An operator of light assembly cells needs a compact three-axis belt gantry. It will pick small parts from trays on a bench and set them into fixtures, two shifts a day, in a dry indoor room with some dust. Each machine stands inside the operator's own interlocked fence.

The operator's fitters do all repairs, with hex keys and catalogue spares. They must be able to take up wear in the guides and slack in the belts without taking the machine apart. A load in the air must not drop when the power is cut.

The two horizontal axes are driven by servomotors the operator already stocks: 60 mm flange with four M4 holes on a 70 mm circle, 14 mm shaft, 3.5 N m peak. The operator makes the motor brackets. The vertical drive comes with the machine and is fed at 48 V and 24 V from the operator's cabinet.

The maker builds linear modules. A dedicated mould or die costing over 5,000 euros must turn out at least 1,500 pieces a year. One fitter builds each machine at a bench.

| Need | Target or limit |
|---|---|
| Volume | 500 a year |
| Travel, X × Y × Z | at least 140 × 140 × 180 mm |
| Lowest tool face | 40 mm above the table or less |
| Payload | 3 kg |
| Vertical axis | 300 mm/s with 100 N drive force, its own moving weight included |
| Horizontal axes | 500 mm/s and 5 m/s² |
| Repeatability, approached from one side | 0.2 mm |
| Footprint, without the operator's motors | 550 × 550 mm |
| Height in any position | 700 mm |
| Mass, for one person to lift | 25 kg |
| Price, without horizontal motors and controls | 3,000 euros |

**Design reasoning**

**Where the load hangs**

The payload is small, but it hangs in front of whatever carries it, and that offset decides the layout. One base rail with the Y axis as an arm would be cheapest. With the head 250 mm out, 0.05 mm of play across guides 49 mm apart becomes 0.05 × 250/49 = 0.26 mm at the tool, which already breaks the 0.2 mm target. So I use two base rails, 310 mm apart, with a cross rail on their carriages.

The three horizontal rails are one module: a 60 × 60.5 mm extrusion, 312 mm long. A 130 mm carriage and two bumpers standing 10.6 mm into the space leave 160.8 mm of travel.

For the upright axis I could fix the profile and run a carriage down it. Its lower end would then always hang among the fixtures. I let the profile move instead, while its carriage and motor stay on the Y axis. The column is 356 mm long, and its 154 mm carriage leaves 202 mm between the end caps. With 82 mm feet, the tool face comes down to 31 mm above the table.

**Guides that a fitter can reset**

Ball rails would need machined seats on every profile and cost more, and the fitter could not adjust them. I lay hardened 8 mm rods into seats in the extrusion and roll the lips shut over them. The column has 6 mm rods. Each carriage runs on four sealed U-groove rollers, with felt wipers on the rods.

The worst roller load is a jam at the tool. The vertical motor can pull 170 N near standstill, 108 mm ahead of the cross rail's middle. Taken about the rear rod, the front one carries 170 × 132.5/49 = 460 N, or 230 N per roller, along its axle. A ball bearing carries less that way than across, so this has to be tested. Carrying and accelerating the payload ask less than half of that. A sideways jam with the column down is worse: 3.5 N m at the X motor gives 157 N, 198 mm below the rods, or about 320 N per roller. The column's smaller lower rollers then take 157 × 345/108 = 502 N between them, and in a Y jam one takes it all. These loads must be checked against the rollers' ratings, then tested too.

Two rollers of each carriage sit in eccentric steel bushes. An M3 screw in the carriage's side turns the bush and moves the roller up to 0.5 mm; the axle screw, reached from below or, on the upright axis, from the front, locks it. Nothing comes off the machine.

**One motor for two rails**

The belts are HTD 5M, 25 mm wide, on 28-tooth pulleys: 140 mm a turn. I estimate 15 kg moving in X with payload. At 5 m/s² that is 75 N, and on a 22.3 mm radius 1.7 N m before friction and rotor inertia. The operator's motor gives 3.5 N m, and 500 mm/s is only 214 rpm, so it drives directly.

A second X motor would cost another drive and could rack the bridge if one tripped. A 14 mm cross shaft, 192 mm long, takes half the torque to the far rail instead. At 1.75 N m it twists 1,750 × 192/(80,000 × 3,771) = 0.0011 rad, or 0.025 mm at the belt.

Each pulley is one piece with its hollow journals and runs in two 6904 bearings. Undriven ends therefore need no shaft; driven ones take a keyed shaft and a disc coupling. The belt returns inside the rail. Both ends are clamped over six teeth in the carriage, where one screw tensions each clamp and two lock it.

**An upright axis that must not fall**

Column and payload weigh about 4 kg, or 39 N. A short NEMA 23 stepper holds 0.75 N m and gives about 0.45 N m at 720 rpm. On a 15-tooth pulley of 11.9 mm pitch radius, direct drive gives at most 0.75/0.0119 = 63 N. I put a 3:1 belt stage between them: 0.45 × 3 × 0.9/0.0119 = 102 N at 300 mm/s.

Without power the brake must hold 39 × 0.0119/3 = 0.155 N m, and the motor's spring brake holds 1 N m. The column's belt is clamped at both ends and led round the drive pulley by two idlers, which keep about eight teeth in mesh. The motor slides 4 mm inward to pass the reducer belt over the flanges and has 2 mm of take-up.

**What the volume allows**

Six identical end blocks per gantry mean 3,000 covers and 3,000 side plates of each hand a year, and there are 2,000 feet. Those earn die-casting tools, so they are A380. The side plate's spigot and bearing seat are then cut in one set-up.

Profiles, block bodies, carriages, the horizontal belts' clamps, the Z bracket and the drive box are 6063 extrusions, sawn and then milled or drilled. The dies are cheap and give ribs, channels and teeth without cutting. Those for parts used once per machine, 500 a year, must each be quoted at 5,000 euros or less. Pulleys are turned from toothed 6061 bar. Adapter plates, caps and the motor plate are milled from 6061, since 500 or 1,000 a year pay for no casting tool. Oil covers, roller strips, box lid and guard are laser-cut 5052 sheet. Shafts and idler pins are C45; the bushes are free-cutting steel. Bumpers are moulded NBR.

The 16 mm adapter plates reach under the cross rail to 23 mm from the machine's middle, so only a short piece of it is unbacked. Pairs of 4 mm dowels set the span, the squareness of the bridge and the plumb of the column.

**Lead, building and mending**

One 5 mm eight-core lead serves motor, brake and home switch. It crosses Y and X in two free loops. The Y loop rolls at about 28 mm radius, against the 25 mm I allow for constant flexing. Clips stand in pairs so that they cannot swivel.

Each rail module is finished on the bench: rods, carriage, end blocks, belt, covers. The feet go on from below. The cross shaft lies loose between the base rails while the bridge drops onto its dowels. The Z module follows, then the motor and guard; the cross shaft's hubs are clamped after that. The adapters are notched at both ends, so the belt anchors stay within reach of a key with the bridge in place.

**Against the brief**

- Travel: met, 160.8 × 160.8 × 202 mm. The home switch acts 6 mm below the top.
- Lowest tool face: met, 31 mm.
- Payload: the vertical drive lifts 3 kg by calculation; the rollers' ratings are still to be checked and their life tested.
- Vertical axis: 102 N at 300 mm/s by calculation, a thin margin that rests on the motor's torque at speed and an assumed efficiency of 0.9; to be tested. Below 100 N, a stronger motor must go in.
- Horizontal speed and acceleration: 1.7 of 3.5 N m; to be tested with the operator's motors.
- Motor fit: met, with M4 threads on the 70 mm circle and couplings bored 14 mm.
- Repeatability: not shown; to be tested. The play that ruled out the arm would move the lowered tool 0.05 × 198/49 = 0.20 mm, the whole limit, before the column's guides add theirs. So the rollers must run preloaded, without play, and their give under load has to be worked out first. Belt teeth have some play in their grooves, so approach from one side matters.
- Footprint: met, 474 × 474 mm.
- Height: met, 622 mm with the column at the top.
- Mass: estimated at 18 to 20 kg, under 25 kg; to be weighed.
- Load held without power: missed, since nothing holds the column if either of its two belts breaks. With both whole, the brake has six times the torque needed, by calculation.
- Adjustment in place: met for rollers and belts.
- Repairs with hex keys and catalogue spares: missed, since rods are rolled in, bearings are pressed onto the pulleys and the vertical drive's shaft and into its idlers, and the home switch's nut needs a spanner. Either all of these become removable with keys, or the operator must agree to use a spanner and to stock whole rails, columns, pulleys, drive shafts and idlers; his answer isn't in.
- Price: not costed, which must be done before release. Shared extrusions, cast side plates and covers, rods in place of ball rails and a single X motor serve it.

The weak spots are my trades, all but the first. The brake acts through two belts, so a broken belt drops the column, and with the fence open a hand may be under it. Before release the Z carriage must get a spring-closed clamp that shares the brake's 24 V cores, grips the column itself whenever the power is cut, and is tested to hold twice the 39 N. If the pads' friction is 0.2, each of two must press with 78/(2 × 0.2) = 195 N. Still to be worked out are the spring and the magnet for that force, their room beside the column, and whether the cores can feed the magnet as well as the brake. The model does not have this clamp yet. The stepper has no encoder and must home after every stop. The rods are wiped but not sealed. The reducer's guard covers the front only and has openings that a finger can enter, so it relies on the fence. A full-speed X crash puts 15 × 0.5²/2 = 1.9 J into four small rubber bumpers, which has to be tried.

design.py (build123d, millimetres) builds the pieces and their assembly, and ends with product, the parts list, where each made piece names the folder of its shop programs. Its other words: bodies: what moves as one, the first standing still; joins: how the copies of a body hold; joints: a tree, each at 0 in the pose drawn; stops: copies that meet at the end of a range; couples: gears, screws, belts and cables; cables: drawn only; order: each copy with the way it comes from, and how far; show: about six seconds of the product at work; in_place: wound, tied or threaded where it sits; carries: the load of its use; yearly: how many are made in a year; spec: the ratings, loads, sizes and flows of such a product; drives: what moves each axis; tools: tool points with their payload. Part 1 of 3:

FILE: design.py
"""Three-axis belt gantry: two size 60 base modules on four feet, a size 60 cross module, and a size 45 column with its motor."""
import functools
import math

from build123d import *


# ---------------------------------------------------------------- Screws and fits
PITCH, FINE_THREADS = {3: 0.5, 4: 0.7, 5: 0.8, 6: 1.0, 8: 1.0}, (8,)  # ISO metric coarse, and the home switch's M8 x 1
CLEAR = {3: 3.4, 4: 4.5, 5: 5.5, 6: 6.6}  # ISO 273 medium
COUNTERBORE = {4: 8, 5: 9.5}
COUNTERSINK = {3: 6.8, 4: 9.1}  # ISO 10642
SLIP, PRESS, BEARING_FIT, LEAD_IN = 0.04, 0.04, 0.01, 0.4
SHAFT_PLAY, END_FLOAT = 0.02, 0.2  # the float keeps closing screws from loading the bearings
SAW_PLAY = 0.4  # keeps rods and side plates clear of sawn ends
DOWEL_D, DOWEL_IN, DOWEL_FIT = 4, 6, 0.02  # ISO 2338, pressed into one piece and sliding in the next
DOWEL_DRILL = (3.8, 0.5)  # diameter, and depth beyond the reamer
DRAFT, CORE_DRAFT, CAST_STOCK = 1.5, 4, 0.5
SIDES = (-1, 1)
X, Y, Z = Vector(1, 0, 0), Vector(0, 1, 0), Vector(0, 0, 1)
UP, DOWN = (Align.CENTER, Align.CENTER, Align.MIN), (Align.CENTER, Align.CENTER, Align.MAX)

# ---------------------------------------------------------------- Belts and pulleys
# HTD 5M tooth and groove; HTD 3M is the same form at three fifths of the size.
BELT_PITCH, BELT_BACK, BELT_CORD = 5, 1.7, 0.57  # back and cord line, from the land between the teeth
TOOTH_R, TOOTH_DROP = 1.49, 0.57
BELT_SQUEEZE, BELT_ROOM = 0.1, 0.2  # in a clamp that is shut metal to metal: on the back, and beside each edge
GROOVE = [(1.65, 0, 0.5), (1.4, 2.15, 1.55)]  # half width, depth and radius at tip and root
BELT_W, PULLEY_TEETH = 25, 28  # 140 mm a turn
Z_BELT_W, Z_PULLEY_TEETH = 15, 15  # 75 mm a turn
REDUCER_PITCH, REDUCER_BELT_W, WHEEL_TEETH, PINION_TEETH = 3, 10, 60, 20  # tooth counts
REDUCER_CENTRES = 64.7  # for a 255-3M belt
MOTOR_SLACK, MOTOR_TAKE_UP = 4, 2  # the motor slides in to pass the belt over the flanges, and out to tension it


def tip_radius(teeth, pitch=BELT_PITCH):
    return teeth * pitch / math.tau - BELT_CORD * pitch / BELT_PITCH


def grid(x, y, z):
    return [(i * x, j * y, z) for j in SIDES for i in SIDES]


def ring(r, count, z, first=0):
    turns = [math.radians(first + k * 360 / count) for k in range(count)]
    return [(r * math.cos(a), r * math.sin(a), z) for a in turns]


def at_z(spots, z):
    return [(spot[0], spot[1], z) for spot in spots]


# ---------------------------------------------------------------- Layout
RAIL_GAP = 310
X_AT, Y_AT, Z_AT = 10, -5, -3  # carriages and column, from mid-stroke
FEET_AT = (-124, 119)
KEYWAY_TEETH = (-2, 0, -3, 0, 15, 15)  # how far each end pulley stands turned, in teeth

# ---------------------------------------------------------------- Foot (y outward from the rail's middle)
FOOT_H, FOOT_BACK, FOOT_WALL = 82, -28.5, 3.5
FLANGE_H, FLANGE_Y, FLANGE_FALL, FLANGE_RECESS = 9.6, 5.4, 1, 5
FLANGE_QUARTER = [(50.5, 0, 120), (56, 34.5, 6), (0, 40, 400)]
RECESS_QUARTER = [(48.5, 22.5, 2), (42.5, 22.5, 3), (42.5, 32, 2)]
FOOT_BOLTS = [(x, y + FLANGE_Y, z) for x, y, z in grid(49, 29, 0) + grid(41, 12, 0)]
# Rows of the bell and its two rooms: height, half length, outward reach, corner radius
BELL = [(6, 33, 37, 10), (15, 32.8, 36.6, 10), (24, 31.8, 35, 10), (33, 29, 32, 10), (42, 24.8, 26.6, 10),
        (50, 19.5, 20, 9.5), (58, 16.5, 16, 9), (66, 19, 17.8, 10.5), (74, 26, 22.4, 14), (FOOT_H + CAST_STOCK, 30.5, 25, 16)]
BELL_ROOM = [(4, 29.6, 33.6, 7), (14, 29, 32.8, 7), (24, 27.8, 31.2, 7), (33, 25, 28, 7), (42, 20.5, 22.2, 6.5),
             (50, 15.4, 15.8, 6), (59, 12, 11.5, 5.5)]
CROWN_ROOM = [(63, 13, 12.5, 6), (69, 17, 15.4, 8), (76, 22.5, 19, 11), (FOOT_H + 1, 26.8, 21.5, 12.5)]
EAR = [(33, FOOT_H + CAST_STOCK), (33, 56, 12), (20, 42)]
EAR_T, EAR_HOLE_D, FOOT_BOSS_D = 4.5, 6.6, 10.5
EAR_HOLES = [(s * 26, FOOT_BACK, 63.5) for s in SIDES]
FOOT_BLEND, DIMPLE = 2, (5, 3, 0.6)  # mouth, floor, depth
FOOT_DIMPLES = [(0, FOOT_BACK, 53.5)] + at_z(EAR_HOLES, 74.5)

# ---------------------------------------------------------------- Size 60 rail (x along it, z up from its underside)
RAIL_L, RAIL_W = 312, 60
RAIL_HALF = [(30, 0, 1), (30, 10), (28, 18.5, 25), (30, 27), (30, 42.5, 1), (28.5, 43.6), (28.5, 45, 0.5), (26.3, 46.2, 1),
             (26.3, 60.5, 3), (18.5, 60.5, 2), (18.5, 51, 1)]
RAIL_RETURN = [(25.5, 11.3, 1.5), (25.5, 20.5, 1.5)]  # the belt's way back
RAIL_VOID = [(5, 31, 4.5), (5, 23, 1), (25.5, 23, 1), (25.5, 31.3, 1), (22.8, 31.3, 1), (22.8, 46.5, 1.5), (17, 46.5, 1),
             (17, 40, 4.5), (7, 40, 4.5), (7, 48.5, 1)]
RAIL_PORTS, PORT_DEPTH = [(0, 26), (-12, 45), (12, 45)], 13  # M5 for the end blocks
SLOT_PITCH, BOTTOM_SLOT = 17, (5.6, 2.5, 10.6, 8)  # mouth, lip, chamber, depth: for M5 slot nuts
SIDE_SLOTS, SIDE_SLOT = (5.8, 37), (3.3, 1.8, 6, 5)  # for DIN 562 M3 square nuts
ROD_D, ROD_Y, ROD_Z, ROD_EDGE = 8, 24.5, 53, 0.3
SLOT_NUT, SQUARE_NUT = (12, 10, 4), (5.5, 5.5, 1.8)
FOOT_SCREWS = [(0, y, BELL_ROOM[-1][0]) for y in (0, -SLOT_PITCH)]

# ---------------------------------------------------------------- End block (origin on the pulley's axis, x toward the cover)
AXIS_Z, BLOCK_IN, BLOCK_OUT, BLOCK_TOP, BLOCK_BEVEL = 37, 39, 34, 34, 3
BODY_W, BODY_BORE, BODY_GRIP = 40, 48, 10
PASSAGE_W, PASSAGE_H, PASSAGE_Z = 28, 7, 21.8
FIN_COUNT, FIN_PITCH, FIN_GAP, FIN_H = 8, 4.6, 1.8, 1.2
PLATE_T, PLATE_IN = (RAIL_W - BODY_W) / 2, BLOCK_IN - SAW_PLAY
SPIGOT_H, DISH_R, DISH_DEPTH, DISH_SLOPE, PLATE_SINK, PLATE_BOSS_R = 5.5, 27.5, 4, 1.5, 4, 5.4
PLATE_SCREW_R, PLATE_SCREW_COUNT = 28, 5
PLATE_SCREWS = ring(PLATE_SCREW_R, PLATE_SCREW_COUNT, PLATE_T, -90)
SERVO_HOLES = ring(35, 4, PLATE_T, 45)  # M4 on the 70 circle of a 60 mm servo flange
DISH_RIB = [(12, 3, 0.4), (24, 5, 3.2)]  # radius, half width, height
NUT_NOTCH = (4.5, 6.4, 5)  # lets nuts into the side slots
PLATE_POCKETS = [[(-36, -6), (-36, -26), (-29, -26), (-29, -20.5), (-21.5, -20.5), (-26, -13.5), (-32, -13.5), (-32, -6)],
                 [(-36, 6), (-31.8, 6), (-31.8, -4), (-28.3, -4), (-28.3, 8), (-22.5, 20), (-29, 20), (-29, 25), (-36, 25)],
                 [(-32, -34), (-5, -34), (-5, -29.3), (-20.5, -21.5), (-20.5, -29), (-32, -29)],
                 [(5, -34.5), (27.5, -34.5), (27.5, -28.5), (21, -28.5), (21, -21.5), (5, -29.3)],
                 [(31.7, 17), (24, 17), (28.3, 6), (28.3, -4), (31.7, -4)],
                 [(31.5, -25), (31.5, -13), (27.5, -13), (23.5, -18.5)],
                 [(-29, 28.2), (31.7, 28.2), (31.7, 31.7), (-29, 31.7)]]
PLATE_POCKET_DEPTH, PLATE_THREAD = 6, 8
PULLEY_BEARING, BEARING_AT = (20, 37, 9), 14.5  # 6904
SEAT_DEPTH = SPIGOT_H + BEARING_AT + PULLEY_BEARING[2] + END_FLOAT - BODY_W / 2
RELIEF_D, RELIEF_DEPTH, SHAFT_HOLE_D = 31, 0.5, 21
PULLEY_W, PULLEY_L, PULLEY_BORE, PULLEY_SHOULDER = 26, 52, 14, 24
PULLEY_RIM_D, PULLEY_RIM_T, PULLEY_RIM_BORE = 47, 1, 20.1  # the flanges keep the belt 1 off the passage's walls
KEY, KEYSEAT_DEPTH, KEYWAY_TO = (25, 5, 3), 1.9, 8.2  # DIN 6885-3 low key
COVER_T, COVER_FLOOR, COVER_DRAFT, COVER_BROW, COVER_SCALLOP = 8, 4, 3, (4.5, 2), 4.1
COVER_FIELD, COVER_MIDDLE, DIAMOND, DIAMOND_H = (46, 60), -3.5, (19, 23), 1.2
DIAMOND_TAILS, TAIL_W, TAIL_H, BADGE = (7, 3.5), 2.2, 0.8, (25, 8, 0.5)  # each edge of the diamond runs on past one corner
COVER_SCREWS = [(s * 24, z) for z in (-29, 20.5) for s in SIDES]
COVER_THREAD = 7.2
BUMPER_D, BUMPER_L, BUMPER_Y, BUMPER_Z, STEM_D, STEM_L = 10, 11, 24.3, 28.8, 4.5, 6
STUB_OUT, COUPLING_D, COUPLING_NOSE, COUPLING_AT, HUB_L, DISCS_T = 51, 44, 33, 34, 19, 4
STUB_SHAFT = (PULLEY_BORE, PRESS, PULLEY_W / 2, -PULLEY_L / 2, STUB_OUT)
THROUGH_SHAFT = (*STUB_SHAFT[:3], -STUB_OUT, STUB_OUT)  # its inner end drives the cross shaft
CROSS_SHAFT_L = RAIL_GAP - 2 * (COUPLING_AT + HUB_L + DISCS_T + 2)  # ties the two base rails' pulleys together
HUB_SCREW = (12, 5, 11)
PULLEY_X = RAIL_L / 2 + BLOCK_IN
BELT_LAND = AXIS_Z + tip_radius(PULLEY_TEETH)

# ---------------------------------------------------------------- Size 60 carriage (heights as on the rail)
CAR_L, CAR_W, CAR_R, CAR_BOTTOM, CAR_TOP, CAR_BEVEL = 130, 114, 7, 44, 78, 0.8
CAR_RELIEF = (56, 0.6)  # between the two seating pads of its top
TUNNEL_W, TUNNEL_TOP = 59, 61.5
ROLLER = (6, 24, 11, 21.6)  # SG20: bore, outside, width, groove root
WASHER_T, WASHER_D, ROLLER_ROOM = 1.5, 12, 2  # the washer bears on the inner ring only
ROLLER_FLOOR = ROD_Z + ROLLER[2] / 2 + WASHER_T
ROLLERS = grid(35, ROD_Y + (ROD_D + ROLLER[3]) / 2, ROLLER_FLOOR)  # the first two are eccentric
AXLE_THREAD = CAR_TOP - ROLLER_FLOOR  # tapped through; adapter plate and Z bracket cover the mouths
# A preload screw in the carriage's side presses off centre on a flat of each eccentric bush, and swings its roller up to 0.5 either
# way; the axle screw then locks it. Both screws are reached on the finished gantry.
THROW, BUSH_D, BUSH_FLATS, BUSH_GAP, AXLE_ROOM = 3, 16, 9, 0.5, 1.2
PRELOAD_LEVER, PRELOAD_L, PRELOAD_ROOM = 4.5, 12, 2
BUSH = (66, 74, CAR_TOP)  # heights of the pocket's floor, the preload screw and the pocket's mouth
FELT, FELT_R, FELT_SQUEEZE = (10, 14, 12), 3.2, 0.3
FELTS = grid(56, ROD_Y + ROD_D / 2 - FELT_SQUEEZE + FELT[1] / 2, ROD_Z - FELT[2] / 2)
CAR_CORNERS, CAR_MIDDLES, CAR_THREAD = grid(57, 50, CAR_TOP), grid(17.5, 35, CAR_TOP), 11
CAR_DOWELS = [(0, y, z) for _, y, z in CAR_MIDDLES[::2]]
ANCHOR_L, ANCHOR_W, ANCHOR_BOSS, ANCHOR_BOTTOM, ANCHOR_WING, ANCHOR_TOP, ANCHOR_PLAY = 15, 51, 30, 62, 69.5, 75.8, 0.3
ANCHOR_RECESS, ANCHOR_LEDGE, ANCHOR_SINK = 2.5, 66, 4.4
ANCHOR_SCREWS = grid(56.5, 21, CAR_TOP)
# The middle screw pushes the slider in and so tensions the belt; the outer two lock it. Each end has 3 of slack and
# 3.5 of take-up, which together span more than a tooth. Runners in the carriage take the belt's tipping moment.
TENSION_Z, LOCK_PITCH, TAKE_UP_SLOT = 71, 10, (10.2, 3)
RUNNER_SPAN, RUNNER_T, RUNNER_FROM, RUNNER_R = 56, 4, 15, 8
POCKET_FROM, POCKET_R = 10, 6.5  # room for the sliders
SLIDER_AT, SLIDER_L, SLIDER_THREAD = 32.5, 28, 14
CLAMP_TEETH, CLAMP_L, CLAMP_W, CLAMP_T, CLAMP_SCREW, CLAMP_THREAD = 6, 31, 34.5, 5, (7.5, 14.6), 7.8
STROKE = RAIL_L - CAR_L - 2 * (BUMPER_L - SAW_PLAY)  # from bumper to bumper

# ---------------------------------------------------------------- Adapter plate (y toward the other base rail)
ADAPTER_T, ADAPTER_BEVEL, ADAPTER_NOTCH, TONGUE_TO = 16, 1.5, (49, 33), 132
ADAPTER_SINK, TONGUE_SINK = 5.5, 7
TONGUE_SCREWS = [(s * SLOT_PITCH, y, 0) for y in (20, 115) for s in SIDES]
TONGUE_DOWELS = [(SLOT_PITCH / 2, y, ADAPTER_T) for y in (45, 125)]  # they set the span and square the bridge
RAIL_DOWELS = [(s * (RAIL_GAP / 2 - y), s * x, 0) for s in SIDES for x, y, _ in TONGUE_DOWELS]
CROSS_Z = FOOT_H + CAR_TOP + ADAPTER_T

# ---------------------------------------------------------------- Z module (x up, y toward the reducer, z back from the column's face)
COLUMN_AHEAD, HEAD_RISE = 125, 68  # from the middle of the Y carriage's top
COLUMN_L, COLUMN_W = 356, 45
COLUMN_HALF = [(5, 0), (5.5, 0.4), (6, 0), (22.5, 0, 1), (22.5, 7), (20.5, 14.5, 20), (22.5, 22), (22.5, 33.5, 0.8),
               (19.3, 35.5, 1), (19.3, 47, 2), (13, 47, 1), (13, 35, 1)]
COLUMN_VOID = [(4, 2.2, 1), (4, 7.5, 3), (18.8, 7.5, 1), (18.8, 23.3, 1), (16.5, 23.3, 1), (16.5, 26, 1), (8.5, 26, 3.5),
               (8.5, 33, 1)]
COLUMN_PORTS, COLUMN_PORT_DEPTH = [(s * y, z) for y, z in ((8, 3.6), (12.5, 30)) for s in SIDES], 12
TOOL_SLOT_Y, TOOL_SLOT = 17, (4.5, 1.8, 7.4, 5.3)  # for M4 nuts
COLUMN_SLOT_Z, COLUMN_SLOT = 28, (2.5, 1.5, 4.6, 4.1)
Z_ROD_D, Z_ROD_Y, Z_ROD_Z = 6, 18, 42
CAP_T, CAP_L, CAP_R, CAP_SINK, CAP_NOTCH = 12, 50, 2, 6, 8.4
TOOL_HOLES = [(s * 10, 17) for s in SIDES]  # M5 for the tool
Z_CLAMP_W, Z_BLOCK_H, Z_BLOCK_T, Z_BLOCK_BEVEL, Z_CLAMP_SCREW = 25, 12, 6.5, 3, (CLAMP_SCREW[0], 9.7)
Z_BLOCK_HEAD, Z_TAKE_UP = 9, 3  # the block's head beyond the belt's end, and the gap under the top cap
Z_BLOCK_STEP, Z_BLOCK_END, Z_CHANNEL_R = CLAMP_L / 2 + 0.5, CLAMP_TEETH * BELT_PITCH / 2 + Z_BLOCK_HEAD, 2
Z_DRAW_Y, Z_DRAW_Z, Z_LOCK_Z = 7, 43, 46  # the draw screws pull on the belt's cord line
Z_CAR_L, Z_CAR_W, Z_CAR_FRONT, Z_CAR_BACK = 154, 90, 37, 60
Z_CAR_HALF = [(13.3, 50.5, 0.5), (13.3, 48), (21.6, 48, 0.5), (21.6, Z_CAR_FRONT), (45, Z_CAR_FRONT, 1), (45, 42), (44.4, 43), (45, 44),
              (45, 51), (44.4, 52), (45, 53), (45, Z_CAR_BACK, 1)]
Z_ROLLER, Z_WASHER_T, Z_WASHER_D = (5, 17, 8, 15), 1, 9  # SG15, with a washer on each side of its inner ring
Z_ROLLER_FLOOR = Z_ROD_Z + Z_ROLLER[2] / 2 + Z_WASHER_T
Z_ROLLERS = grid(54, Z_ROD_Y + (Z_ROD_D + Z_ROLLER[3]) / 2, Z_ROLLER_FLOOR)  # the first two are eccentric
Z_BUSH = (50, 54, Z_CAR_BACK)
STRIP_T, STRIP_FROM, STRIP_TO, STRIP_HOLE_D, OIL_HOLE_D, OIL_HOLE_X = 2, 22, 44, 6, 2.5, 3
OIL_COVER_T, OIL_COVER_FROM, OIL_THREAD = 2.5, 23, 6.3  # a cover over each felt
OIL_SCREW = ((OIL_COVER_FROM + Z_CAR_W / 2) / 2, 52)
Z_LEG_END = Z_CAR_L / 2 - OIL_COVER_T
Z_FELTS = grid(Z_LEG_END - FELT[0] / 2, Z_ROD_Y + Z_ROD_D / 2 - FELT_SQUEEZE + FELT[1] / 2, Z_CAR_FRONT - STRIP_T)
Z_CAR_SCREWS, Z_CAR_THREAD = [(x, s * 39, Z_CAR_BACK) for x in (-47, -11, 11, 47) for s in SIDES], 9.5
Z_DOWELS = [(-29, y, z) for _, y, z in Z_CAR_SCREWS[:2]]  # through the back plate into the bracket: they set the column plumb
WINDOW, WINDOW_R = (80, 26.2), 3.5  # for the idlers and the nose of the drive box
# The home switch looks into the column's channel, and sees the lower belt clamp 1 away, 6 before the top of the stroke
SWITCH_AT, SWITCH_D, SWITCH_L, SWITCH_NUT, SWITCH_HOLE_D = (-47, 0, 50), 8, 30, (13, 4), 9
BACK_L, BACK_W, BACK_T, BACK_R = 130, 93, 8, 14
BOX_FRONT = Z_CAR_BACK + BACK_T
BASE_L, BASE_T, LEG_H, LEG_T, BRACKET_SINK, BOX_ROOM = 98, 12, 65, 9, 5.2, 1
LEG_SLOT_W, NOTCH_R = 24, 4.2  # room for the lower idler and the home switch

# ---------------------------------------------------------------- Z drive (same directions)
SHAFT_Z, SHAFT_D, SHAFT_FROM, SHAFT_TO = 117, 10, -24, 48
Z_KEY, Z_KEYSEAT_DEPTH, Z_KEYWAY_TO = (12, 3, 3), 1.8, 6.4  # DIN 6885 A
BOX_W, BOX_R, BOX_VOID, BOX_BORE, BOX_RIBS = 45, 3, (37, 18), 32, (-12, -4, 4, 12)
BOX_END = SHAFT_Z + BOX_W / 2
NOSE_W, NOSE_TIP, NOSE_FORK, FORK_W = 26, 66.5, 79, 21  # the nose ends clear of the idler spacers
# Idlers on the back of a 5M belt are 32 across at least. At this spacing the belt is 100 teeth long
IDLER_D, IDLER_L, IDLER_X, IDLER_BEARING, IDLER_BORE = 32, 19, 20.8, (10, 22, 6), 20  # 6900
IDLER_RIM_D, IDLER_TRACK = 35, 16  # their flanges lead the belt onto the pulley
PIN_COLLAR_D, PIN_END_D, PIN_L = 13, 8, 40  # the pins' ends lie half in the carriage and half in the back plate
PIN_COLLAR_L = IDLER_L - 2 * IDLER_BEARING[2] - END_FLOAT
SPACER_BORE, SPACER_D, SPACER_L = 10.2, 12, (WINDOW[1] - IDLER_L) / 2 - END_FLOAT
IDLER_BITE = 0.15  # into the back of the taut belt
IDLER_Z = Z_CAR_BACK
Z_BELT_LAND = IDLER_Z - IDLER_D / 2 + IDLER_BITE - BELT_BACK
SHAFT_BEARING, SHAFT_BEARING_AT, SHAFT_RELIEF_D, SHAFT_CLEAR_D = (10, 22, 6), 9.5, 18, 11  # 6900
Z_SHAFT = (SHAFT_D, BEARING_FIT, SHAFT_BEARING_AT + SHAFT_BEARING[2], SHAFT_FROM, SHAFT_TO)
Z_PULLEY_W, Z_PULLEY_HUB = 17, 12.5
BOX_SCREWS, BOX_THREAD = grid(10, 18.6, BOX_FRONT), 9.2
BOX_SQUARE = 16  # half the bolt square on both sides of the box
LID_T, LID_SCREWS, LID_THREAD = 1.5, grid(9.5, 16, BOX_END), 5.4
BOX_CAP_T, BOX_CAP_R, BOX_CAP_SPIGOT = 4, 5, 13.3
BOX_CAP_SEAT = BOX_CAP_SPIGOT - BOX_W / 2 + SHAFT_BEARING_AT + SHAFT_BEARING[2] + END_FLOAT
CAP_SLOT_COUNT, CAP_SLOT_R, CAP_SLOT, CAP_SLOT_DEPTH = 10, 12, (8, 3), 1.5
MOTOR_W, MOTOR_L, MOTOR_FLANGE, MOTOR_NOTCH = 56.4, 76, 5, 19
MOTOR_SQUARE, MOTOR_HOLE_D, PILOT_D, PILOT_H, MOTOR_SHAFT = 47.14, 5.2, 38.1, 1.6, (8, 24, 3.5)  # NEMA 23
BRAKE_L = 35  # the rear of the case is the brake, behind a short motor of 41
MOTOR_CAP_L, MOTOR_SEAM, MOTOR_TIES = 15, 0.4, ring(30.3, 4, -MOTOR_L, 33)
SOCKET, SOCKET_AT, PLUG_L = (18, 9, 12), -58, 16  # keyed eight-pole socket
# Reducer: origin on the drive shaft, x toward the motor, z out from the box's middle
MOUNT_T, MOUNT_END, MOUNT_WINDOW = 8, 106, 44
MOUNT_HALF = [(MOUNT_END, 8, 3), (103, 12, 4.5), (103, 29.5, 4), (34, 29.5, 5), (24, BOX_W / 2, 8), (-BOX_W / 2, BOX_W / 2, 5)]
MOTOR_SCREWS = [(x + REDUCER_CENTRES, y, z) for x, y, z in grid(MOTOR_SQUARE / 2, MOTOR_SQUARE / 2, MOUNT_T)]
MOTOR_WASHER, MOTOR_NUT, NUT_TRACK = (4.3, 9, 0.8), (7, 3.2), (7.2, 3.4)  # the nuts slide in tracks that keep them from turning
RING_D, RING_BORE, RING_T, RING_RECESS, DRAW_AT = 42.8, 24, 8.5, 1.7, 4.7
WHEEL_AT, WHEEL_W, WHEEL_DISH, WHEEL_HOLES = 33.5, 12, (15, 44, 3), (16, 6, 10)  # hub, dish, depth; radius, count, diameter
Z_KEYS = [(SHAFT_D / 2 - Z_KEYSEAT_DEPTH, 0, z) for z in (0, WHEEL_AT + WHEEL_W / 2)]
RIM_D, RIM_BORE, RIM_T = 63, 50, 1.5
PINION_RIM, PINION_HUB = (22, 1), (15, 7)
WHEEL_SCREW_Z, WHEEL_THREAD_TO, PINION_SCREW_Z = 5, 13, -PINION_RIM[1] - PINION_HUB[1] / 2
POSTS, POST_L, POST_FLATS, POST_STUD = [(35, s * 11, MOUNT_T) for s in SIDES], 18, 7, 7
GUARD_T, GUARD_R, GUARD_NOSE, GUARD_EYE, GUARD_PEEP = 3, 31.5, 16, 19, 11
GUARD_HALF = [(REDUCER_CENTRES + 3, 15.6), (34, 25, 3), (31, 27.5, 4), (21, 26, 12), (8, 30.3)]
GUARD_WINDOW, GUARD_WINDOWS = [(25.5, 6, 3.4), (13.5, 3, 2.4)], 8
GUARD_CROSS, GUARD_CROSS_AT = [(10.5, 5, 3), (5, 5.5, 2), (4.5, 11.5, 3)], 45
GUARD_VENTS, GUARD_VENT_D = [(38 + 9.5 * k, s * (22.6 - 2.8 * k)) for k in range(4) for s in SIDES], 5

# ---------------------------------------------------------------- Motor lead
LEAD_D, SWITCH_LEAD_D, CONNECTOR_D, CONNECTOR_L, CONNECTOR_AT = 5, 3, 18, 44, 114
CLIP_W, CLIP_T, CLIP_TAB, CLIP_WALL, CLIP_GRIP = 9, 1.5, 5, 3, 0.3  # cushioned, and tighter than the lead
CLIP_PAIR, BASE_CLIPS_AT = (45, 55), (50, 60)  # clips stand in pairs, so that they cannot swivel
CLIP_HOLES, CLIP_THREAD = [(s * x, -CAR_W / 2, 57) for s in SIDES for x in CLIP_PAIR], 5.4  # M3 in the carriage's side
STANDOFF = (3.2, 8, 6)  # under the cross rail's clips, so that the Y loop rolls clear of the adapter's tongue
Y_LOOP_L, X_LOOP_L, LEAD_BEND = 205, 180, 20  # free lengths of the two rolling loops, and the radius of the bends at rest


# ================================================================ Sketch and hole helpers
def outline(corners, plane=Plane.XY):
    """A face through corners (x, y), or (x, y, radius) where they are rounded."""
    spots, bends = [Vector(c[0], c[1]) for c in corners], []
    for k, (here, corner) in enumerate(zip(spots, corners)):
        if len(corner) == 2:
            bends.append((here,))
            continue
        back, on = (spots[k - 1] - here).normalized(), (spots[(k + 1) % len(spots)] - here).normalized()
        half, r = math.acos(back.dot(on)) / 2, corner[2]
        reach = r / math.tan(half)
        bends.append((here + back * reach, here + (back + on).normalized() * (r / math.sin(half) - r), here + on * reach))
    edges = []
    for k, bend in enumerate(bends):
        edges.append(Edge.make_line(bends[k - 1][-1], bend[0]))
        if len(bend) == 3:
            edges.append(Edge.make_three_point_arc(*bend))
    with BuildSketch(plane) as face:
        add(Face(Wire(edges)))
    return face.sketch


def left_and_right(half):
    return half + [(-c[0], *c[1:]) for c in reversed(half) if c[0]]


def above_and_below(half):
    return half + [(c[0], -c[1], *c[2:]) for c in reversed(half) if c[1]]


def lean(height, angle=DRAFT):
    return height * math.tan(math.radians(angle))


def t_slot(mouth, lip, chamber, depth):
    return outline(left_and_right([(mouth / 2, -1), (mouth / 2, lip), (chamber / 2, lip), (chamber / 2, depth, 0.5)]))


def turned(corners, mode=Mode.ADD):
    """Revolves corners (radius, z) about z."""
    revolve(outline(corners, Plane.XZ), Axis.Z, mode=mode)


def sleeve(bore, d, z0, z1, edge=LEAD_IN):
    """A tube, or a rod if bore is 0, with its outer edges chamfered."""
    turned([(bore / 2, z0), (d / 2 - edge, z0), (d / 2, z0 + edge), (d / 2, z1 - edge), (d / 2 - edge, z1), (bore / 2, z1)])


def facing(spots, way):
    """Places whose z points out of a face."""
    return [Plane(origin=spot, z_dir=way).location for spot in spots]


def bored(d, depth):
    Cylinder(d / 2, depth, align=DOWN, mode=Mode.SUBTRACT)


def sunk(d):
    """A 90 degree countersink or lead-in, d across at the face."""
    Cone(0, d / 2, d / 2, align=DOWN, mode=Mode.SUBTRACT)


def seat(d, depth):
    """A flat-bottomed fit with its lead-in."""
    bored(d, depth)
    Cone(d / 2 - LEAD_IN, d / 2 + LEAD_IN, 2 * LEAD_IN, align=DOWN, mode=Mode.SUBTRACT)


def reamed(d, z0, z1):
    """A bore along z with a lead-in at each end."""
    r = d / 2
    turned([(0, z0), (r + LEAD_IN, z0), (r, z0 + LEAD_IN), (r, z1 - LEAD_IN), (r + LEAD_IN, z1), (0, z1)], Mode.SUBTRACT)


def drilled(d, depth):
    with BuildPart() as bit:
        turned([(0, 0), (d / 2, 0), (d / 2, -depth), (0, -depth - 0.3 * d)])
    add(bit.part, mode=Mode.SUBTRACT)


def tap_drill(d, depth):
    """Diameter and depth of the hole under a blind thread."""
    return d - PITCH[d], depth + 2 * PITCH[d]


def tapped(d, depth):
    drilled(*tap_drill(d, depth))
    bored(d, depth)


def dowel_size(tight, depth=None):
    """Reamed diameter and depth. A pressed dowel stops on the step at the end of its hole."""
    return (DOWEL_D - DOWEL_FIT, DOWEL_IN) if tight else (DOWEL_D + DOWEL_FIT, depth or DOWEL_IN + 0.5)


def dowel_hole(tight=False, depth=None):
    d, deep = dowel_size(tight, depth)
    drilled(DOWEL_DRILL[0], deep + DOWEL_DRILL[1])
    seat(d, deep)


def keyseat(key, spots):
    """Along z, open toward +x; spots lie on its floor."""
    with Locations(*spots):
        add(make_key(key), mode=Mode.SUBTRACT)


def keyway(key, to):
    Box(to, key[1], 2 * PULLEY_L, align=(Align.MIN, Align.CENTER, Align.CENTER), mode=Mode.SUBTRACT)


def rod_seats(d, y, z, rolled):
    """The seats are extruded as open grooves. The rods are laid in from the side, and the lips are rolled shut over them."""
    with Locations(Location((y, z)), Location((-y, z), 180)):
        Circle(d / 2, mode=Mode.SUBTRACT)
        if not rolled:
            Rectangle(d, d, align=(Align.MIN, Align.CENTER), mode=Mode.SUBTRACT)


def groove(pitch=BELT_PITCH):
    """Corners of one tooth gap: along the belt, deep, radius."""
    half = [tuple(v * pitch / BELT_PITCH for v in corner) for corner in GROOVE]
    return [(-w, deep, r) for w, deep, r in half] + half[::-1]


def pulley_section(teeth, pitch=BELT_PITCH):
    tip = tip_radius(teeth, pitch)
    rim = math.sqrt(tip**2 - groove(pitch)[0][0] ** 2)
    return outline([((rim - deep) * c - w * s, (rim - deep) * s + w * c, r) for c, s, _ in ring(1, teeth, 0) for w, deep, r in groove(pitch)])


def belt_line(wheels, out):
    """A closed line, out from the belt's land, anticlockwise round wheels (x, y, radius); a negative radius bears on the back.
    Each span is the arc on a wheel and the straight that follows it."""
    wheels = [(Vector(x, y), r + out) for x, y, r in wheels]
    runs = []
    for (a, ra), (b, rb) in zip(wheels, wheels[1:] + wheels[:1]):
        way = (b - a).normalized().rotate(Axis.Z, math.degrees(math.asin((ra - rb) / (b - a).length)))
        runs.append((a + way.cross(Z) * ra, b + way.cross(Z) * rb, way))
    return [edge for before, run in zip(runs[-1:] + runs, runs)
            for edge in (Edge.make_tangent_arc(before[1], before[2], run[0]), Edge.make_line(run[0], run[1]))]


def belt_section(wheels, pitch=BELT_PITCH):
    """A toothed belt seen from the side, with a tooth in the middle of its wrap on the first wheel."""
    size = pitch / BELT_PITCH
    cord = belt_line(wheels, BELT_CORD * size)
    length, teeth = sum(edge.length for edge in cord), []
    count = round(length / pitch)
    for k in range(-(count // 2), count - count // 2):
        run = (cord[0].length / 2 + k * pitch) % length
        for edge in cord:
            if run <= edge.length:
                break
            run -= edge.length
        teeth.append(edge @ (run / edge.length) + Z.cross(edge % (run / edge.length)) * (BELT_CORD + TOOTH_DROP) * size)
    with BuildSketch() as section:
        add(Face(Wire(belt_line(wheels, BELT_BACK * size))))
        add(Face(Wire(belt_line(wheels, 0))), mode=Mode.SUBTRACT)
        with Locations(*teeth):
            Circle(TOOTH_R * size)
    return section.sketch


# ================================================================ Foot
def bell_section(z, half, reach, r, back):
    return outline(left_and_right([(half, back), (half - lean(reach - back), reach, r)]), Plane.XY.offset(z))


def room_section(z, half, reach, r, back):
    return outline(left_and_right([(half, back, 2), (half - lean(reach - back), reach, r)]), Plane.XY.offset(z))


def over_flange(reach):
    """All that lies above the flange, whose top falls away from the foot's flat face; seen along x."""
    low = FLANGE_H - lean(reach, FLANGE_FALL)
    return outline([(FOOT_BACK - reach, low), (FOOT_BACK, FLANGE_H), (FOOT_BACK + reach, low),
                    (FOOT_BACK + reach, 2 * reach), (FOOT_BACK - reach, 2 * reach)], Plane.YZ)


@functools.cache
def foot_skin():
    with BuildPart() as flange:
        rim = outline(above_and_below(left_and_right(FLANGE_QUARTER)), Plane((0, FLANGE_Y, FLANGE_H + 1)))
        extrude(rim, -(FLANGE_H + 1 + CAST_STOCK), taper=DRAFT)
        extrude(over_flange(FOOT_H), FOOT_H, both=True, mode=Mode.SUBTRACT)
    with BuildPart() as skin:
        add(flange.part)
        loft([bell_section(*row, FOOT_BACK - 1) for row in BELL])
        split(bisect_by=Plane.XZ.offset(-FOOT_BACK), keep=Keep.BOTTOM)
        fillet(skin.edges().filter_by(GeomType.BSPLINE).filter_by_position(Axis.Z, BELL[0][0], FLANGE_H), FOOT_BLEND)
        add(flange.part)
        loft([outline(left_and_right([(c[0] - lean(y, CORE_DRAFT), *c[1:]) for c in EAR]), Plane.XZ.offset(-FOOT_BACK - y)) for y in (0, EAR_T)])
        with Locations(*facing(FOOT_DIMPLES, -Y)):
            Cone(DIMPLE[1] / 2, DIMPLE[0] / 2, DIMPLE[2], align=DOWN, mode=Mode.SUBTRACT)
    return skin.part


@functools.cache
def foot_room():
    """The hollow under the bell and the flange"""
    with BuildPart() as room:
        recess = outline(above_and_below(left_and_right(RECESS_QUARTER)), Plane((0, FLANGE_Y, -1)))
        extrude(recess, FLANGE_RECESS + 1, taper=CORE_DRAFT)
        fillet(room.edges().group_by(Axis.Z)[-1], 1)
        with Locations(*[(x, y, -1) for x, y, _ in FOOT_BOLTS[4:]]):
            Cone(4.5, 4.5 + lean(FLANGE_RECESS + 1, CORE_DRAFT), FLANGE_RECESS + 1, align=UP, mode=Mode.SUBTRACT)
        with Locations(*[(x, y, -1) for x, y, _ in FOOT_BOLTS[:4]]):
            Cone(CLEAR[5] / 2 - 0.25, CLEAR[5] / 2 - 0.7, FLANGE_RECESS + 3, align=UP)
        loft([room_section(*row, FOOT_BACK + FOOT_WALL - 0.5 + lean(row[0])) for row in BELL_ROOM])
    return room.part


@functools.cache
def crown_room():
    """The hollow under the rail, round two cored screw bosses"""
    top, web = CROWN_ROOM[-1][0], BELL_ROOM[-1][0]
    with BuildPart() as room:
        loft([room_section(*row, FOOT_BACK + FOOT_WALL + lean(top - row[0], 2.5)) for row in CROWN_ROOM])
        fillet(room.edges().group_by(Axis.Z)[0], 1)
        root = FOOT_BOSS_D + 2 * lean(top - web, 2.5)
        with BuildSketch(Plane.XY.offset(web)):
            Circle(root / 2)
            with Locations((0, FOOT_BACK)):
                SlotCenterToCenter(2 * (-SLOT_PITCH - FOOT_BACK), root, rotation=90)
        extrude(amount=top - web + 1, taper=2.5, mode=Mode.SUBTRACT)
        with Locations(*FOOT_SCREWS):
            Cone(1.6, 2.55, top - web, align=UP)
    return room.part


def foot_casting():
    with BuildPart() as casting:
        add(foot_skin())
        add([foot_room(), crown_room()], mode=Mode.SUBTRACT)
    return casting.part


def make_foot():
    with BuildPart() as foot:
        add(foot_casting())
        Box(2 * FOOT_H, 2 * FOOT_H, FOOT_H, align=UP, mode=Mode.INTERSECT)
        with Locations(*facing(FOOT_BOLTS, -Z)):
            bored(CLEAR[5], FLANGE_H + 1)
        with Locations(*facing(FOOT_SCREWS, -Z)):
            bored(CLEAR[5], FOOT_H)
        with Locations(*facing(EAR_HOLES, -Y)):
            bored(EAR_HOLE_D, EAR_T)
    return foot.part


# ================================================================ Size 60 rail
def rail_section(rolled=True):
    with BuildSketch() as section:
        add(outline(left_and_right(RAIL_HALF)))
        add([outline(left_and_right(void)) for void in (RAIL_RETURN, RAIL_VOID)], mode=Mode.SUBTRACT)
        with GridLocations(SLOT_PITCH, 0, 3, 1):
            add(t_slot(*BOTTOM_SLOT), mode=Mode.SUBTRACT)
        with Locations(*[Location((s * RAIL_W / 2, z), s * 90) for s in SIDES for z in SIDE_SLOTS]):
            add(t_slot(*SIDE_SLOT), mode=Mode.SUBTRACT)
        rod_seats(ROD_D, ROD_Y, ROD_Z, rolled)
        with Locations(*RAIL_PORTS):
            Circle((5 - PITCH[5]) / 2, mode=Mode.SUBTRACT)
    return section.sketch


def make_rail_profile(rolled=True):
    with BuildPart() as rail:
        extrude(Plane.YZ * rail_section(rolled), RAIL_L / 2, both=True)
        for s in SIDES:
            with Locations(*facing([(s * RAIL_L / 2, y, z) for y, z in RAIL_PORTS], s * X)):
                bored(5, PORT_DEPTH)
        with Locations(*facing(RAIL_DOWELS, -Z)):
            dowel_hole()
    return rail.part


def make_guide_rod(d=ROD_D, length=RAIL_L):
    with BuildPart() as rod:
        with BuildSketch(Plane.YZ):
            Circle(d / 2)
        extrude(amount=length / 2 - SAW_PLAY, both=True)
        chamfer(rod.edges().filter_by(GeomType.CIRCLE), ROD_EDGE)
    return rod.part


def make_belt():
    with BuildPart() as belt:
        extrude(belt_section([(s * PULLEY_X, 0, tip_radius(PULLEY_TEETH)) for s in SIDES]), BELT_W / 2, both=True)
    return belt.part


# ================================================================ End block
def block_section():
    with BuildSketch() as section:
        add(outline(left_and_right([(BODY_W / 2, -AXIS_Z, 0.4), (BODY_W / 2, BLOCK_TOP, 0.4)])))
        with Locations((0, BLOCK_TOP)), GridLocations(FIN_PITCH, 0, FIN_COUNT, 1):
            RectangleRounded(FIN_GAP, 2 * FIN_H, 0.5, mode=Mode.SUBTRACT)
        with GridLocations(0, 2 * PASSAGE_Z, 1, 2):
            RectangleRounded(PASSAGE_W, PASSAGE_H, 0.5, mode=Mode.SUBTRACT)
        with Locations(*[(y, z - AXIS_Z) for y, z in RAIL_PORTS]):
            Circle(CLEAR[5] / 2, mode=Mode.SUBTRACT)
    return section.sketch


def make_block_body():
    with BuildPart() as body:
        extrude(Plane.YZ.offset(-BLOCK_IN) * block_section(), BLOCK_IN + BLOCK_OUT)
        with Locations(*facing([(BLOCK_OUT, y, z - AXIS_Z) for y, z in RAIL_PORTS], X)):
            bored(COUNTERBORE[5], BLOCK_IN + BLOCK_OUT - BODY_GRIP)
        for s in SIDES:
            with Locations(*facing([(0, s * BODY_W / 2, 0)], s * Y)):
                seat(BODY_BORE, BODY_W)
            with Locations(*facing([(x, s * BODY_W / 2, z) for x, z, _ in PLATE_SCREWS], s * Y)):
                tapped(4, PLATE_THREAD)
    return body.part


@functools.cache
def side_plate_casting():
    """The right-hand plate, lying on its inner face, with y up the block."""
    floor, stock = PLATE_T - DISH_DEPTH, CAST_STOCK
    seat_floor = SEAT_DEPTH - SPIGOT_H
    with BuildPart() as plate:
        extrude(outline([(-PLATE_IN, -AXIS_Z), (BLOCK_OUT, -AXIS_Z), (BLOCK_OUT, BLOCK_TOP), (-PLATE_IN, BLOCK_TOP)]), PLATE_T, taper=DRAFT)
        rim = plate.edges().group_by(Axis.Z)[-1].sort_by(Axis.Y)
        chamfer(rim[-1], BLOCK_BEVEL)
        fillet(plate.edges().group_by(Axis.Z)[-1].sort_by(Axis.Y)[0], 1)
        Cone(BODY_BORE / 2 + stock - lean(SPIGOT_H, 2.5), BODY_BORE / 2 + stock, SPIGOT_H, align=DOWN)
        # Dish with five bosses, and a rib that falls from each toward the shaft
        with BuildPart(mode=Mode.PRIVATE) as rib:
            loft([outline(left_and_right([(w + 0.2, floor - 0.5), (w - 0.4 * h, floor + h)]), Plane.YZ.offset(r)) for r, w, h in DISH_RIB])
        with BuildPart(mode=Mode.SUBTRACT):
            turned([(0, floor), (DISH_R - DISH_SLOPE, floor, 1), (DISH_R, PLATE_T), (0, PLATE_T)])
            with Locations(*PLATE_SCREWS):
                Cone(PLATE_BOSS_R + 0.8, PLATE_BOSS_R, DISH_DEPTH + 1, align=DOWN, mode=Mode.SUBTRACT)
            with PolarLocations(0, PLATE_SCREW_COUNT, -90):
                add(rib.part, mode=Mode.SUBTRACT)
        with Locations(*PLATE_SCREWS):
            Cone(COUNTERBORE[4] / 2 - 0.35, COUNTERBORE[4] / 2, PLATE_SINK, align=DOWN, mode=Mode.SUBTRACT)
        with BuildSketch(Plane.XY.offset(PLATE_T)):
            with Locations(*[(-PLATE_IN, z - AXIS_Z) for z in SIDE_SLOTS]):
                RectangleRounded(2 * NUT_NOTCH[0], NUT_NOTCH[1], 1.2)
        extrude(amount=-NUT_NOTCH[2], taper=CORE_DRAFT, mode=Mode.SUBTRACT)
        # Cored from behind: pockets, leads for the holes, bearing seat and shaft hole
        with BuildPart(mode=Mode.SUBTRACT) as pockets:
            for corners in PLATE_POCKETS:
                extrude(outline([(x, y, 1.5) for x, y in corners]), PLATE_POCKET_DEPTH, taper=CORE_DRAFT)
            fillet(pockets.edges().group_by(Axis.Z)[-1], 0.8)
        with Locations(*at_z(SERVO_HOLES, 0)):
            Cone(1.6, 1.25, PLATE_POCKET_DEPTH, align=UP, mode=Mode.SUBTRACT)
        with Locations(*at_z(PLATE_SCREWS, 0)):
            Cone(2.05, 1.7, floor, align=UP, mode=Mode.SUBTRACT)
        r, hole = PULLEY_BEARING[1] / 2 - 0.3, SHAFT_HOLE_D / 2 - 0.3
        turned([(0, -SPIGOT_H), (r, -SPIGOT_H), (r - 0.55, seat_floor - stock, 0.8), (hole, seat_floor - stock), (hole - 0.35, floor + 0.2),
                (0, floor + 0.2)], Mode.SUBTRACT)
    return plate.part


def cover_threads(hand):
    return [(hand * BLOCK_OUT, z, y - BODY_W / 2) for y, z in COVER_SCREWS if y > 0]


def bumper_hole(hand):
    return [(-hand * PLATE_IN, BUMPER_Z, BUMPER_Y - BODY_W / 2)]


@functools.cache
def make_side_plate_right():
    pilot = (BODY_BORE - SLIP) / 2
    with BuildPart() as plate:
        add(side_plate_casting())
        turned([(pilot, 0), (pilot + 2, 0), (pilot + 2, -SPIGOT_H), (pilot - LEAD_IN, -SPIGOT_H), (pilot, LEAD_IN - SPIGOT_H)], Mode.SUBTRACT)
        with Locations(*facing([(0, 0, -SPIGOT_H)], -Z)):
            seat(PULLEY_BEARING[1], SEAT_DEPTH)
            bored(RELIEF_D, SEAT_DEPTH + RELIEF_DEPTH)
            bored(SHAFT_HOLE_D, SPIGOT_H + PLATE_T)
        with Locations(*PLATE_SCREWS):
            bored(CLEAR[4], PLATE_T)
        with Locations(*SERVO_HOLES):
            bored(4, PLATE_T)
        with Locations(*facing(cover_threads(1), X)):
            tapped(4, COVER_THREAD)
        with Locations(*facing(bumper_hole(1), -X)):
            drilled(STEM_D, STEM_L + 1)
    return plate.part


def make_side_plate_left():
    with BuildPart() as plate:
        mirror(make_side_plate_right(), Plane.YZ)
    return plate.part


def make_end_cover():
    half, bevel, (brow, brow_from) = RAIL_W / 2, BLOCK_BEVEL, COVER_BROW
    with BuildPart() as cover:
        rim = outline(left_and_right([(half, -AXIS_Z, 1.5), (half, BLOCK_TOP - bevel, 2), (half - bevel, BLOCK_TOP, 2)]))
        extrude(rim, COVER_T, taper=COVER_DRAFT)
        chamfer(cover.edges().group_by(Axis.Z)[-1], 0.4)
        slope = outline([(BLOCK_TOP, brow_from), (BLOCK_TOP, COVER_T), (BLOCK_TOP - brow, COVER_T)], Plane.YZ)
        extrude(slope, half, both=True, mode=Mode.SUBTRACT)
        with BuildPart(mode=Mode.SUBTRACT) as field:
            with BuildSketch(Plane((0, COVER_MIDDLE, COVER_T))):
                RectangleRounded(*COVER_FIELD, 3)
            extrude(amount=COVER_FLOOR - COVER_T, taper=12)
            fillet(field.edges().group_by(Axis.Z)[0], 0.6)
        with Locations(*[(x, y, COVER_T) for x, y in COVER_SCREWS]):
            Cone(COVER_SCALLOP - 0.35, COVER_SCALLOP, COVER_T - COVER_FLOOR, align=DOWN, mode=Mode.SUBTRACT)
        diamond = outline(left_and_right([(0, -DIAMOND[1]), (DIAMOND[0], 0), (0, DIAMOND[1])]), Plane((0, COVER_MIDDLE, COVER_FLOOR)))
        extrude(diamond, DIAMOND_H, taper=35)
        corners = [Vector(c * (DIAMOND[0] - 1.6), s * (DIAMOND[1] - 1.9)) for c, s, _ in ring(1, 4, 0)]
        with BuildSketch(Plane((0, COVER_MIDDLE, COVER_FLOOR))):
            for corner, before, run in zip(corners, corners[1:] + corners[:1], DIAMOND_TAILS[::-1] * 2):
                tail = (corner - before).normalized() * run
                SlotCenterPoint(corner + tail / 2, corner + tail, TAIL_W)
        extrude(amount=TAIL_H, taper=35)
        with BuildSketch(Plane((0, COVER_MIDDLE, COVER_FLOOR + DIAMOND_H))):
            SlotOverall(*BADGE[:2])
        extrude(amount=-BADGE[2], taper=35, mode=Mode.SUBTRACT)
        with Locations(*COVER_SCREWS):
            Cone(CLEAR[4] / 2 - 0.05, CLEAR[4] / 2 + 0.25, COVER_FLOOR, align=UP, mode=Mode.SUBTRACT)
    return cover.part


def make_end_pulley():
    end = PULLEY_L / 2
    with BuildPart() as pulley:
        extrude(pulley_section(PULLEY_TEETH), PULLEY_W / 2, both=True)
        sleeve(0, PULLEY_BEARING[0] + BEARING_FIT, -end, end)
        reamed(PULLEY_BORE, -end, end)
        keyway(KEY, KEYWAY_TO)
    return pulley.part


def make_pulley_flange():
    """Lies on the teeth's end at z = 0; the bearing's inner ring is pressed home against its boss."""
    with BuildPart() as flange:
        Cylinder(PULLEY_RIM_D / 2, PULLEY_RIM_T, align=UP)
        Cylinder(PULLEY_SHOULDER / 2, BEARING_AT - PULLEY_W / 2, align=UP)
        Hole(PULLEY_RIM_BORE / 2)
    return flange.part


def make_bumper():
    """The stem is 0.3 larger than its hole, and cored."""
    r, stem = BUMPER_D / 2, (STEM_D + 0.3) / 2
    with BuildPart() as bumper:
        turned([(0, 4), (0.95, 4), (1.15, -STEM_L), (stem - 0.5, -STEM_L), (stem - 0.1, 0.6 - STEM_L), (stem, 0), (r, 0),
                (r - 0.4, BUMPER_L, 3.8), (0, BUMPER_L)])
    return bumper.part


def seated_shaft(d, tight, half, z0, z1):
    """Tight in a bore of d within half of z = 0, and a sliding fit beyond."""
    sleeve(0, d - SHAFT_PLAY, z0, z1)
    Cylinder((d + tight) / 2, 2 * half)


def make_stub_shaft(sizes=STUB_SHAFT):
    """Pressed in under the teeth only, so that the pulley's thin journals keep their size."""
    with BuildPart() as shaft:
        seated_shaft(*sizes)
        keyseat(KEY, [(PULLEY_BORE / 2 - KEYSEAT_DEPTH, 0, 0)])
    return shaft.part


def make_through_shaft():
    return make_stub_shaft(THROUGH_SHAFT)


def make_cross_shaft():
    with BuildPart() as shaft:
        sleeve(0, PULLEY_BORE, -CROSS_SHAFT_L / 2, CROSS_SHAFT_L / 2)  # bright bar h9, in clamp hubs bored H7
    return shaft.part

# ================================================================ Size 60 carriage
def carriage_section():
    pad, relief = CAR_RELIEF[0] / 2, CAR_RELIEF[1]
    return outline(left_and_right([(TUNNEL_W / 2, TUNNEL_TOP, 2), (TUNNEL_W / 2, CAR_BOTTOM, 0.5), (CAR_W / 2, CAR_BOTTOM), (CAR_W / 2, CAR_TOP),
                                   (pad, CAR_TOP), (pad - relief, CAR_TOP - relief)]))


def slider_pockets(width):
    """Open toward both ends of the carriage."""
    with BuildSketch() as pockets:
        with GridLocations(CAR_L / 2 + POCKET_FROM + POCKET_R + 1, 0, 2, 1):
            RectangleRounded(CAR_L / 2 - POCKET_FROM + POCKET_R + 1, width + 2 * ANCHOR_PLAY, POCKET_R)
    return pockets.sketch


def runner_grooves():
    """The middles of the grooves' round inner ends."""
    return grid(RUNNER_FROM, RUNNER_SPAN / 2 + ANCHOR_PLAY - RUNNER_R, ANCHOR_WING)


def felt_pockets(felts, open_end=0):
    """Open toward the rods, and by open_end toward the carriage's ends."""
    with BuildSketch() as pockets:
        with Locations(*[(x + math.copysign(open_end / 2, x), y - math.copysign(FELT_R, y)) for x, y, _ in felts]):
            RectangleRounded(FELT[0] + open_end, FELT[1] + 2 * FELT_R, FELT_R)
    return pockets.sketch


def bush_spots(rollers, top):
    return [(x + math.copysign(THROW, x), y, top) for x, y, _ in rollers[:2]]


def preload_spots(rollers, bush, width=None):
    """The outer ends of the preload screws, or the mouths of their holes in a carriage of that width."""
    return [(x - math.copysign(PRELOAD_LEVER, x), -width / 2 if width else y - BUSH_FLATS / 2 - PRELOAD_L, z)
            for x, y, z in bush_spots(rollers, bush[1])]


def bush_seats(rollers, bush, axle, width):
    floor, _, top = bush
    with Locations(*bush_spots(rollers, top)):
        seat(BUSH_D, top - floor)
    with Locations(*at_z(rollers[:2], floor)):
        bored(axle + AXLE_ROOM, floor - rollers[0][2])
    with Locations(*facing(preload_spots(rollers, bush, width), -Y)):
        bored(3, width / 2 + rollers[0][1])


def make_carriage():
    with BuildPart() as carriage:
        with BuildSketch():
            RectangleRounded(CAR_L, CAR_W, CAR_R)
        extrude(amount=CAR_TOP)
        chamfer(carriage.edges().group_by(Axis.Z)[-1], CAR_BEVEL)
        extrude(Plane.YZ * carriage_section(), CAR_L, both=True, mode=Mode.INTERSECT)
        extrude(slider_pockets(ANCHOR_W), ANCHOR_WING, mode=Mode.SUBTRACT)
        extrude(slider_pockets(ANCHOR_BOSS), ANCHOR_TOP + ANCHOR_PLAY, mode=Mode.SUBTRACT)
        with BuildSketch(Plane.XY.offset(ANCHOR_WING)):
            with Locations(*[(x + math.copysign(CAR_L / 4, x), y) for x, y, _ in runner_grooves()]):
                SlotCenterToCenter(CAR_L / 2, 2 * RUNNER_R)
        extrude(amount=-RUNNER_T - ANCHOR_PLAY, mode=Mode.SUBTRACT)
        extrude(felt_pockets(FELTS), FELTS[0][2] + FELT[2], mode=Mode.SUBTRACT)
        with Locations(*ROLLERS):
            bored(ROLLER[1] + ROLLER_ROOM, ROLLER_FLOOR)
        bush_seats(ROLLERS, BUSH, ROLLER[0], CAR_W)
        with Locations(*facing(ROLLERS[2:], -Z)):
            bored(6, AXLE_THREAD)
        with Locations(*CAR_CORNERS, *CAR_MIDDLES):
            tapped(5, CAR_THREAD)
        with Locations(*CAR_DOWELS):
            dowel_hole(tight=True)
        with Locations(*facing(CLIP_HOLES, -Y)):
            tapped(3, CLIP_THREAD)
        with Locations(*ANCHOR_SCREWS):
            CounterBoreHole(CLEAR[4] / 2, COUNTERBORE[4] / 2, ANCHOR_SINK)
    return carriage.part


def anchor_section():
    """One extrusion gives anchor and slider. The belt lies in a channel in its belly, between two lands for the clamp plate."""
    channel = BELT_W / 2 + BELT_ROOM
    return outline(left_and_right([(channel, BELT_LAND + BELT_BACK - BELT_SQUEEZE), (channel, BELT_LAND), (CLAMP_W / 2, BELT_LAND, 0.4),
                                   (CLAMP_W / 2, ANCHOR_BOTTOM), (ANCHOR_W / 2, ANCHOR_BOTTOM, 0.5),
                                   (ANCHOR_W / 2, ANCHOR_WING - RUNNER_T), (RUNNER_SPAN / 2, ANCHOR_WING - RUNNER_T, 0.5),
                                   (RUNNER_SPAN / 2, ANCHOR_WING, 0.5), (ANCHOR_BOSS / 2, ANCHOR_WING), (ANCHOR_BOSS / 2, ANCHOR_TOP, 0.5)]))


def anchor_recess():
    return outline(left_and_right([(ANCHOR_BOSS / 2 + 0.5, ANCHOR_LEDGE, 3.2), (ANCHOR_BOSS / 2 + 0.5, CAR_TOP + 3, 3.2)]), Plane.YZ)


def take_up_slot():
    """Lets the tension screw's head follow the slider in."""
    with BuildSketch(Plane.YZ) as slot:
        with Locations((0, (TENSION_Z + CAR_TOP) / 2)):
            SlotCenterToCenter(CAR_TOP - TENSION_Z, TAKE_UP_SLOT[0], rotation=90)
    return slot.sketch


def anchor_threads():
    return [(x - CAR_L / 2, y, ANCHOR_WING) for x, y, _ in ANCHOR_SCREWS if x > 0]


def make_belt_anchor():
    """x = 0 is the carriage's end face."""
    with BuildPart() as anchor:
        extrude(Plane.YZ * anchor_section(), -ANCHOR_L)
        extrude(anchor_recess(), -ANCHOR_RECESS, mode=Mode.SUBTRACT)
        extrude(take_up_slot(), -ANCHOR_RECESS - TAKE_UP_SLOT[1], mode=Mode.SUBTRACT)
        with Locations(*facing([(0, s * LOCK_PITCH, TENSION_Z) for s in SIDES], X)):
            bored(CLEAR[5], ANCHOR_L)
        with Locations(*facing([(0, 0, TENSION_Z)], X)):
            bored(5, ANCHOR_L)
        with Locations(*anchor_threads()):
            bored(4, ANCHOR_WING - ANCHOR_BOTTOM)
    return anchor.part


def slider_threads():
    """For the lock screws, and for the clamp screws."""
    return [(SLIDER_L / 2, s * LOCK_PITCH, TENSION_Z) for s in SIDES], grid(*CLAMP_SCREW, BELT_LAND)


def make_belt_slider():
    tension, clamp = slider_threads()
    with BuildPart() as slider:
        extrude(Plane.YZ * anchor_section(), SLIDER_L / 2, both=True)
        with Locations(*facing(tension, X)):
            tapped(5, SLIDER_THREAD)
        with Locations(*facing(clamp, -Z)):
            tapped(3, CLAMP_THREAD)
    return slider.part


def clamp_section():
    """One HTD 5M rack section gives the plates of all four belts. Seen along y; z = 0 is the belt's land."""
    gaps = [((k - (CLAMP_TEETH - 1) / 2) * BELT_PITCH + w, -deep, r) for k in range(CLAMP_TEETH) for w, deep, r in groove()]
    return outline([(-CLAMP_L / 2, 0), *gaps, (CLAMP_L / 2, 0), (CLAMP_L / 2, -CLAMP_T, 0.5), (-CLAMP_L / 2, -CLAMP_T, 0.5)], Plane.XZ)


def make_clamp_plate(width=CLAMP_W, screw=CLAMP_SCREW):
    with BuildPart() as plate:
        extrude(clamp_section(), width / 2, both=True)
        with Locations(*grid(*screw, 0)):
            bored(CLEAR[3], CLAMP_T)
    return plate.part


def bush_heights(bush):
    """Of the whole bush, and of its flats."""
    floor, screw, top = bush
    return top - BUSH_GAP - floor, top - BUSH_GAP - screw + PRELOAD_ROOM


def make_eccentric_bush(bush=BUSH, thread=ROLLER[0]):
    """Stands on its pocket's floor at z = 0, and is the axle screw's nut."""
    high, flats = bush_heights(bush)
    with BuildPart() as part:
        sleeve(0, BUSH_D - SLIP, 0, high)
        with Locations(*[(0, s * (BUSH_FLATS + BUSH_D) / 2, high) for s in SIDES]):
            Box(BUSH_D, BUSH_D, flats, align=DOWN, mode=Mode.SUBTRACT)
        with Locations((THROW, 0, high)):
            bored(thread, high)
    return part.part


def make_wiper():
    with BuildPart() as felt:
        with BuildSketch():
            RectangleRounded(*FELT[:2], FELT_R)
        extrude(amount=FELT[2])
    return felt.part


def adapter_outline():
    x, y, (notch_x, notch_y) = CAR_L / 2, CAR_W / 2, ADAPTER_NOTCH
    return outline(left_and_right([(x, -y, CAR_R), (x, -notch_y, 3), (notch_x, -notch_y, POCKET_R), (notch_x, notch_y, POCKET_R), (x, notch_y, 3),
                                   (x, y, CAR_R), (RAIL_W / 2, y, POCKET_R), (RAIL_W / 2, TONGUE_TO, 4)]))


def make_adapter_plate():
    with BuildPart() as plate:
        extrude(adapter_outline(), ADAPTER_T)
        chamfer(plate.edges().group_by(Axis.Z)[-1], ADAPTER_BEVEL)
        with Locations(*[(x, y, ADAPTER_T) for x, y, _ in CAR_CORNERS]):
            CounterBoreHole(CLEAR[5] / 2, COUNTERBORE[5] / 2, ADAPTER_SINK)
        with Locations(*facing(TONGUE_SCREWS, -Z)):
            CounterBoreHole(CLEAR[5] / 2, COUNTERBORE[5] / 2, TONGUE_SINK)
        with Locations(*at_z(CAR_DOWELS, ADAPTER_T)):
            dowel_hole(depth=ADAPTER_T)
        with Locations(*TONGUE_DOWELS):
            dowel_hole(tight=True)
    return plate.part
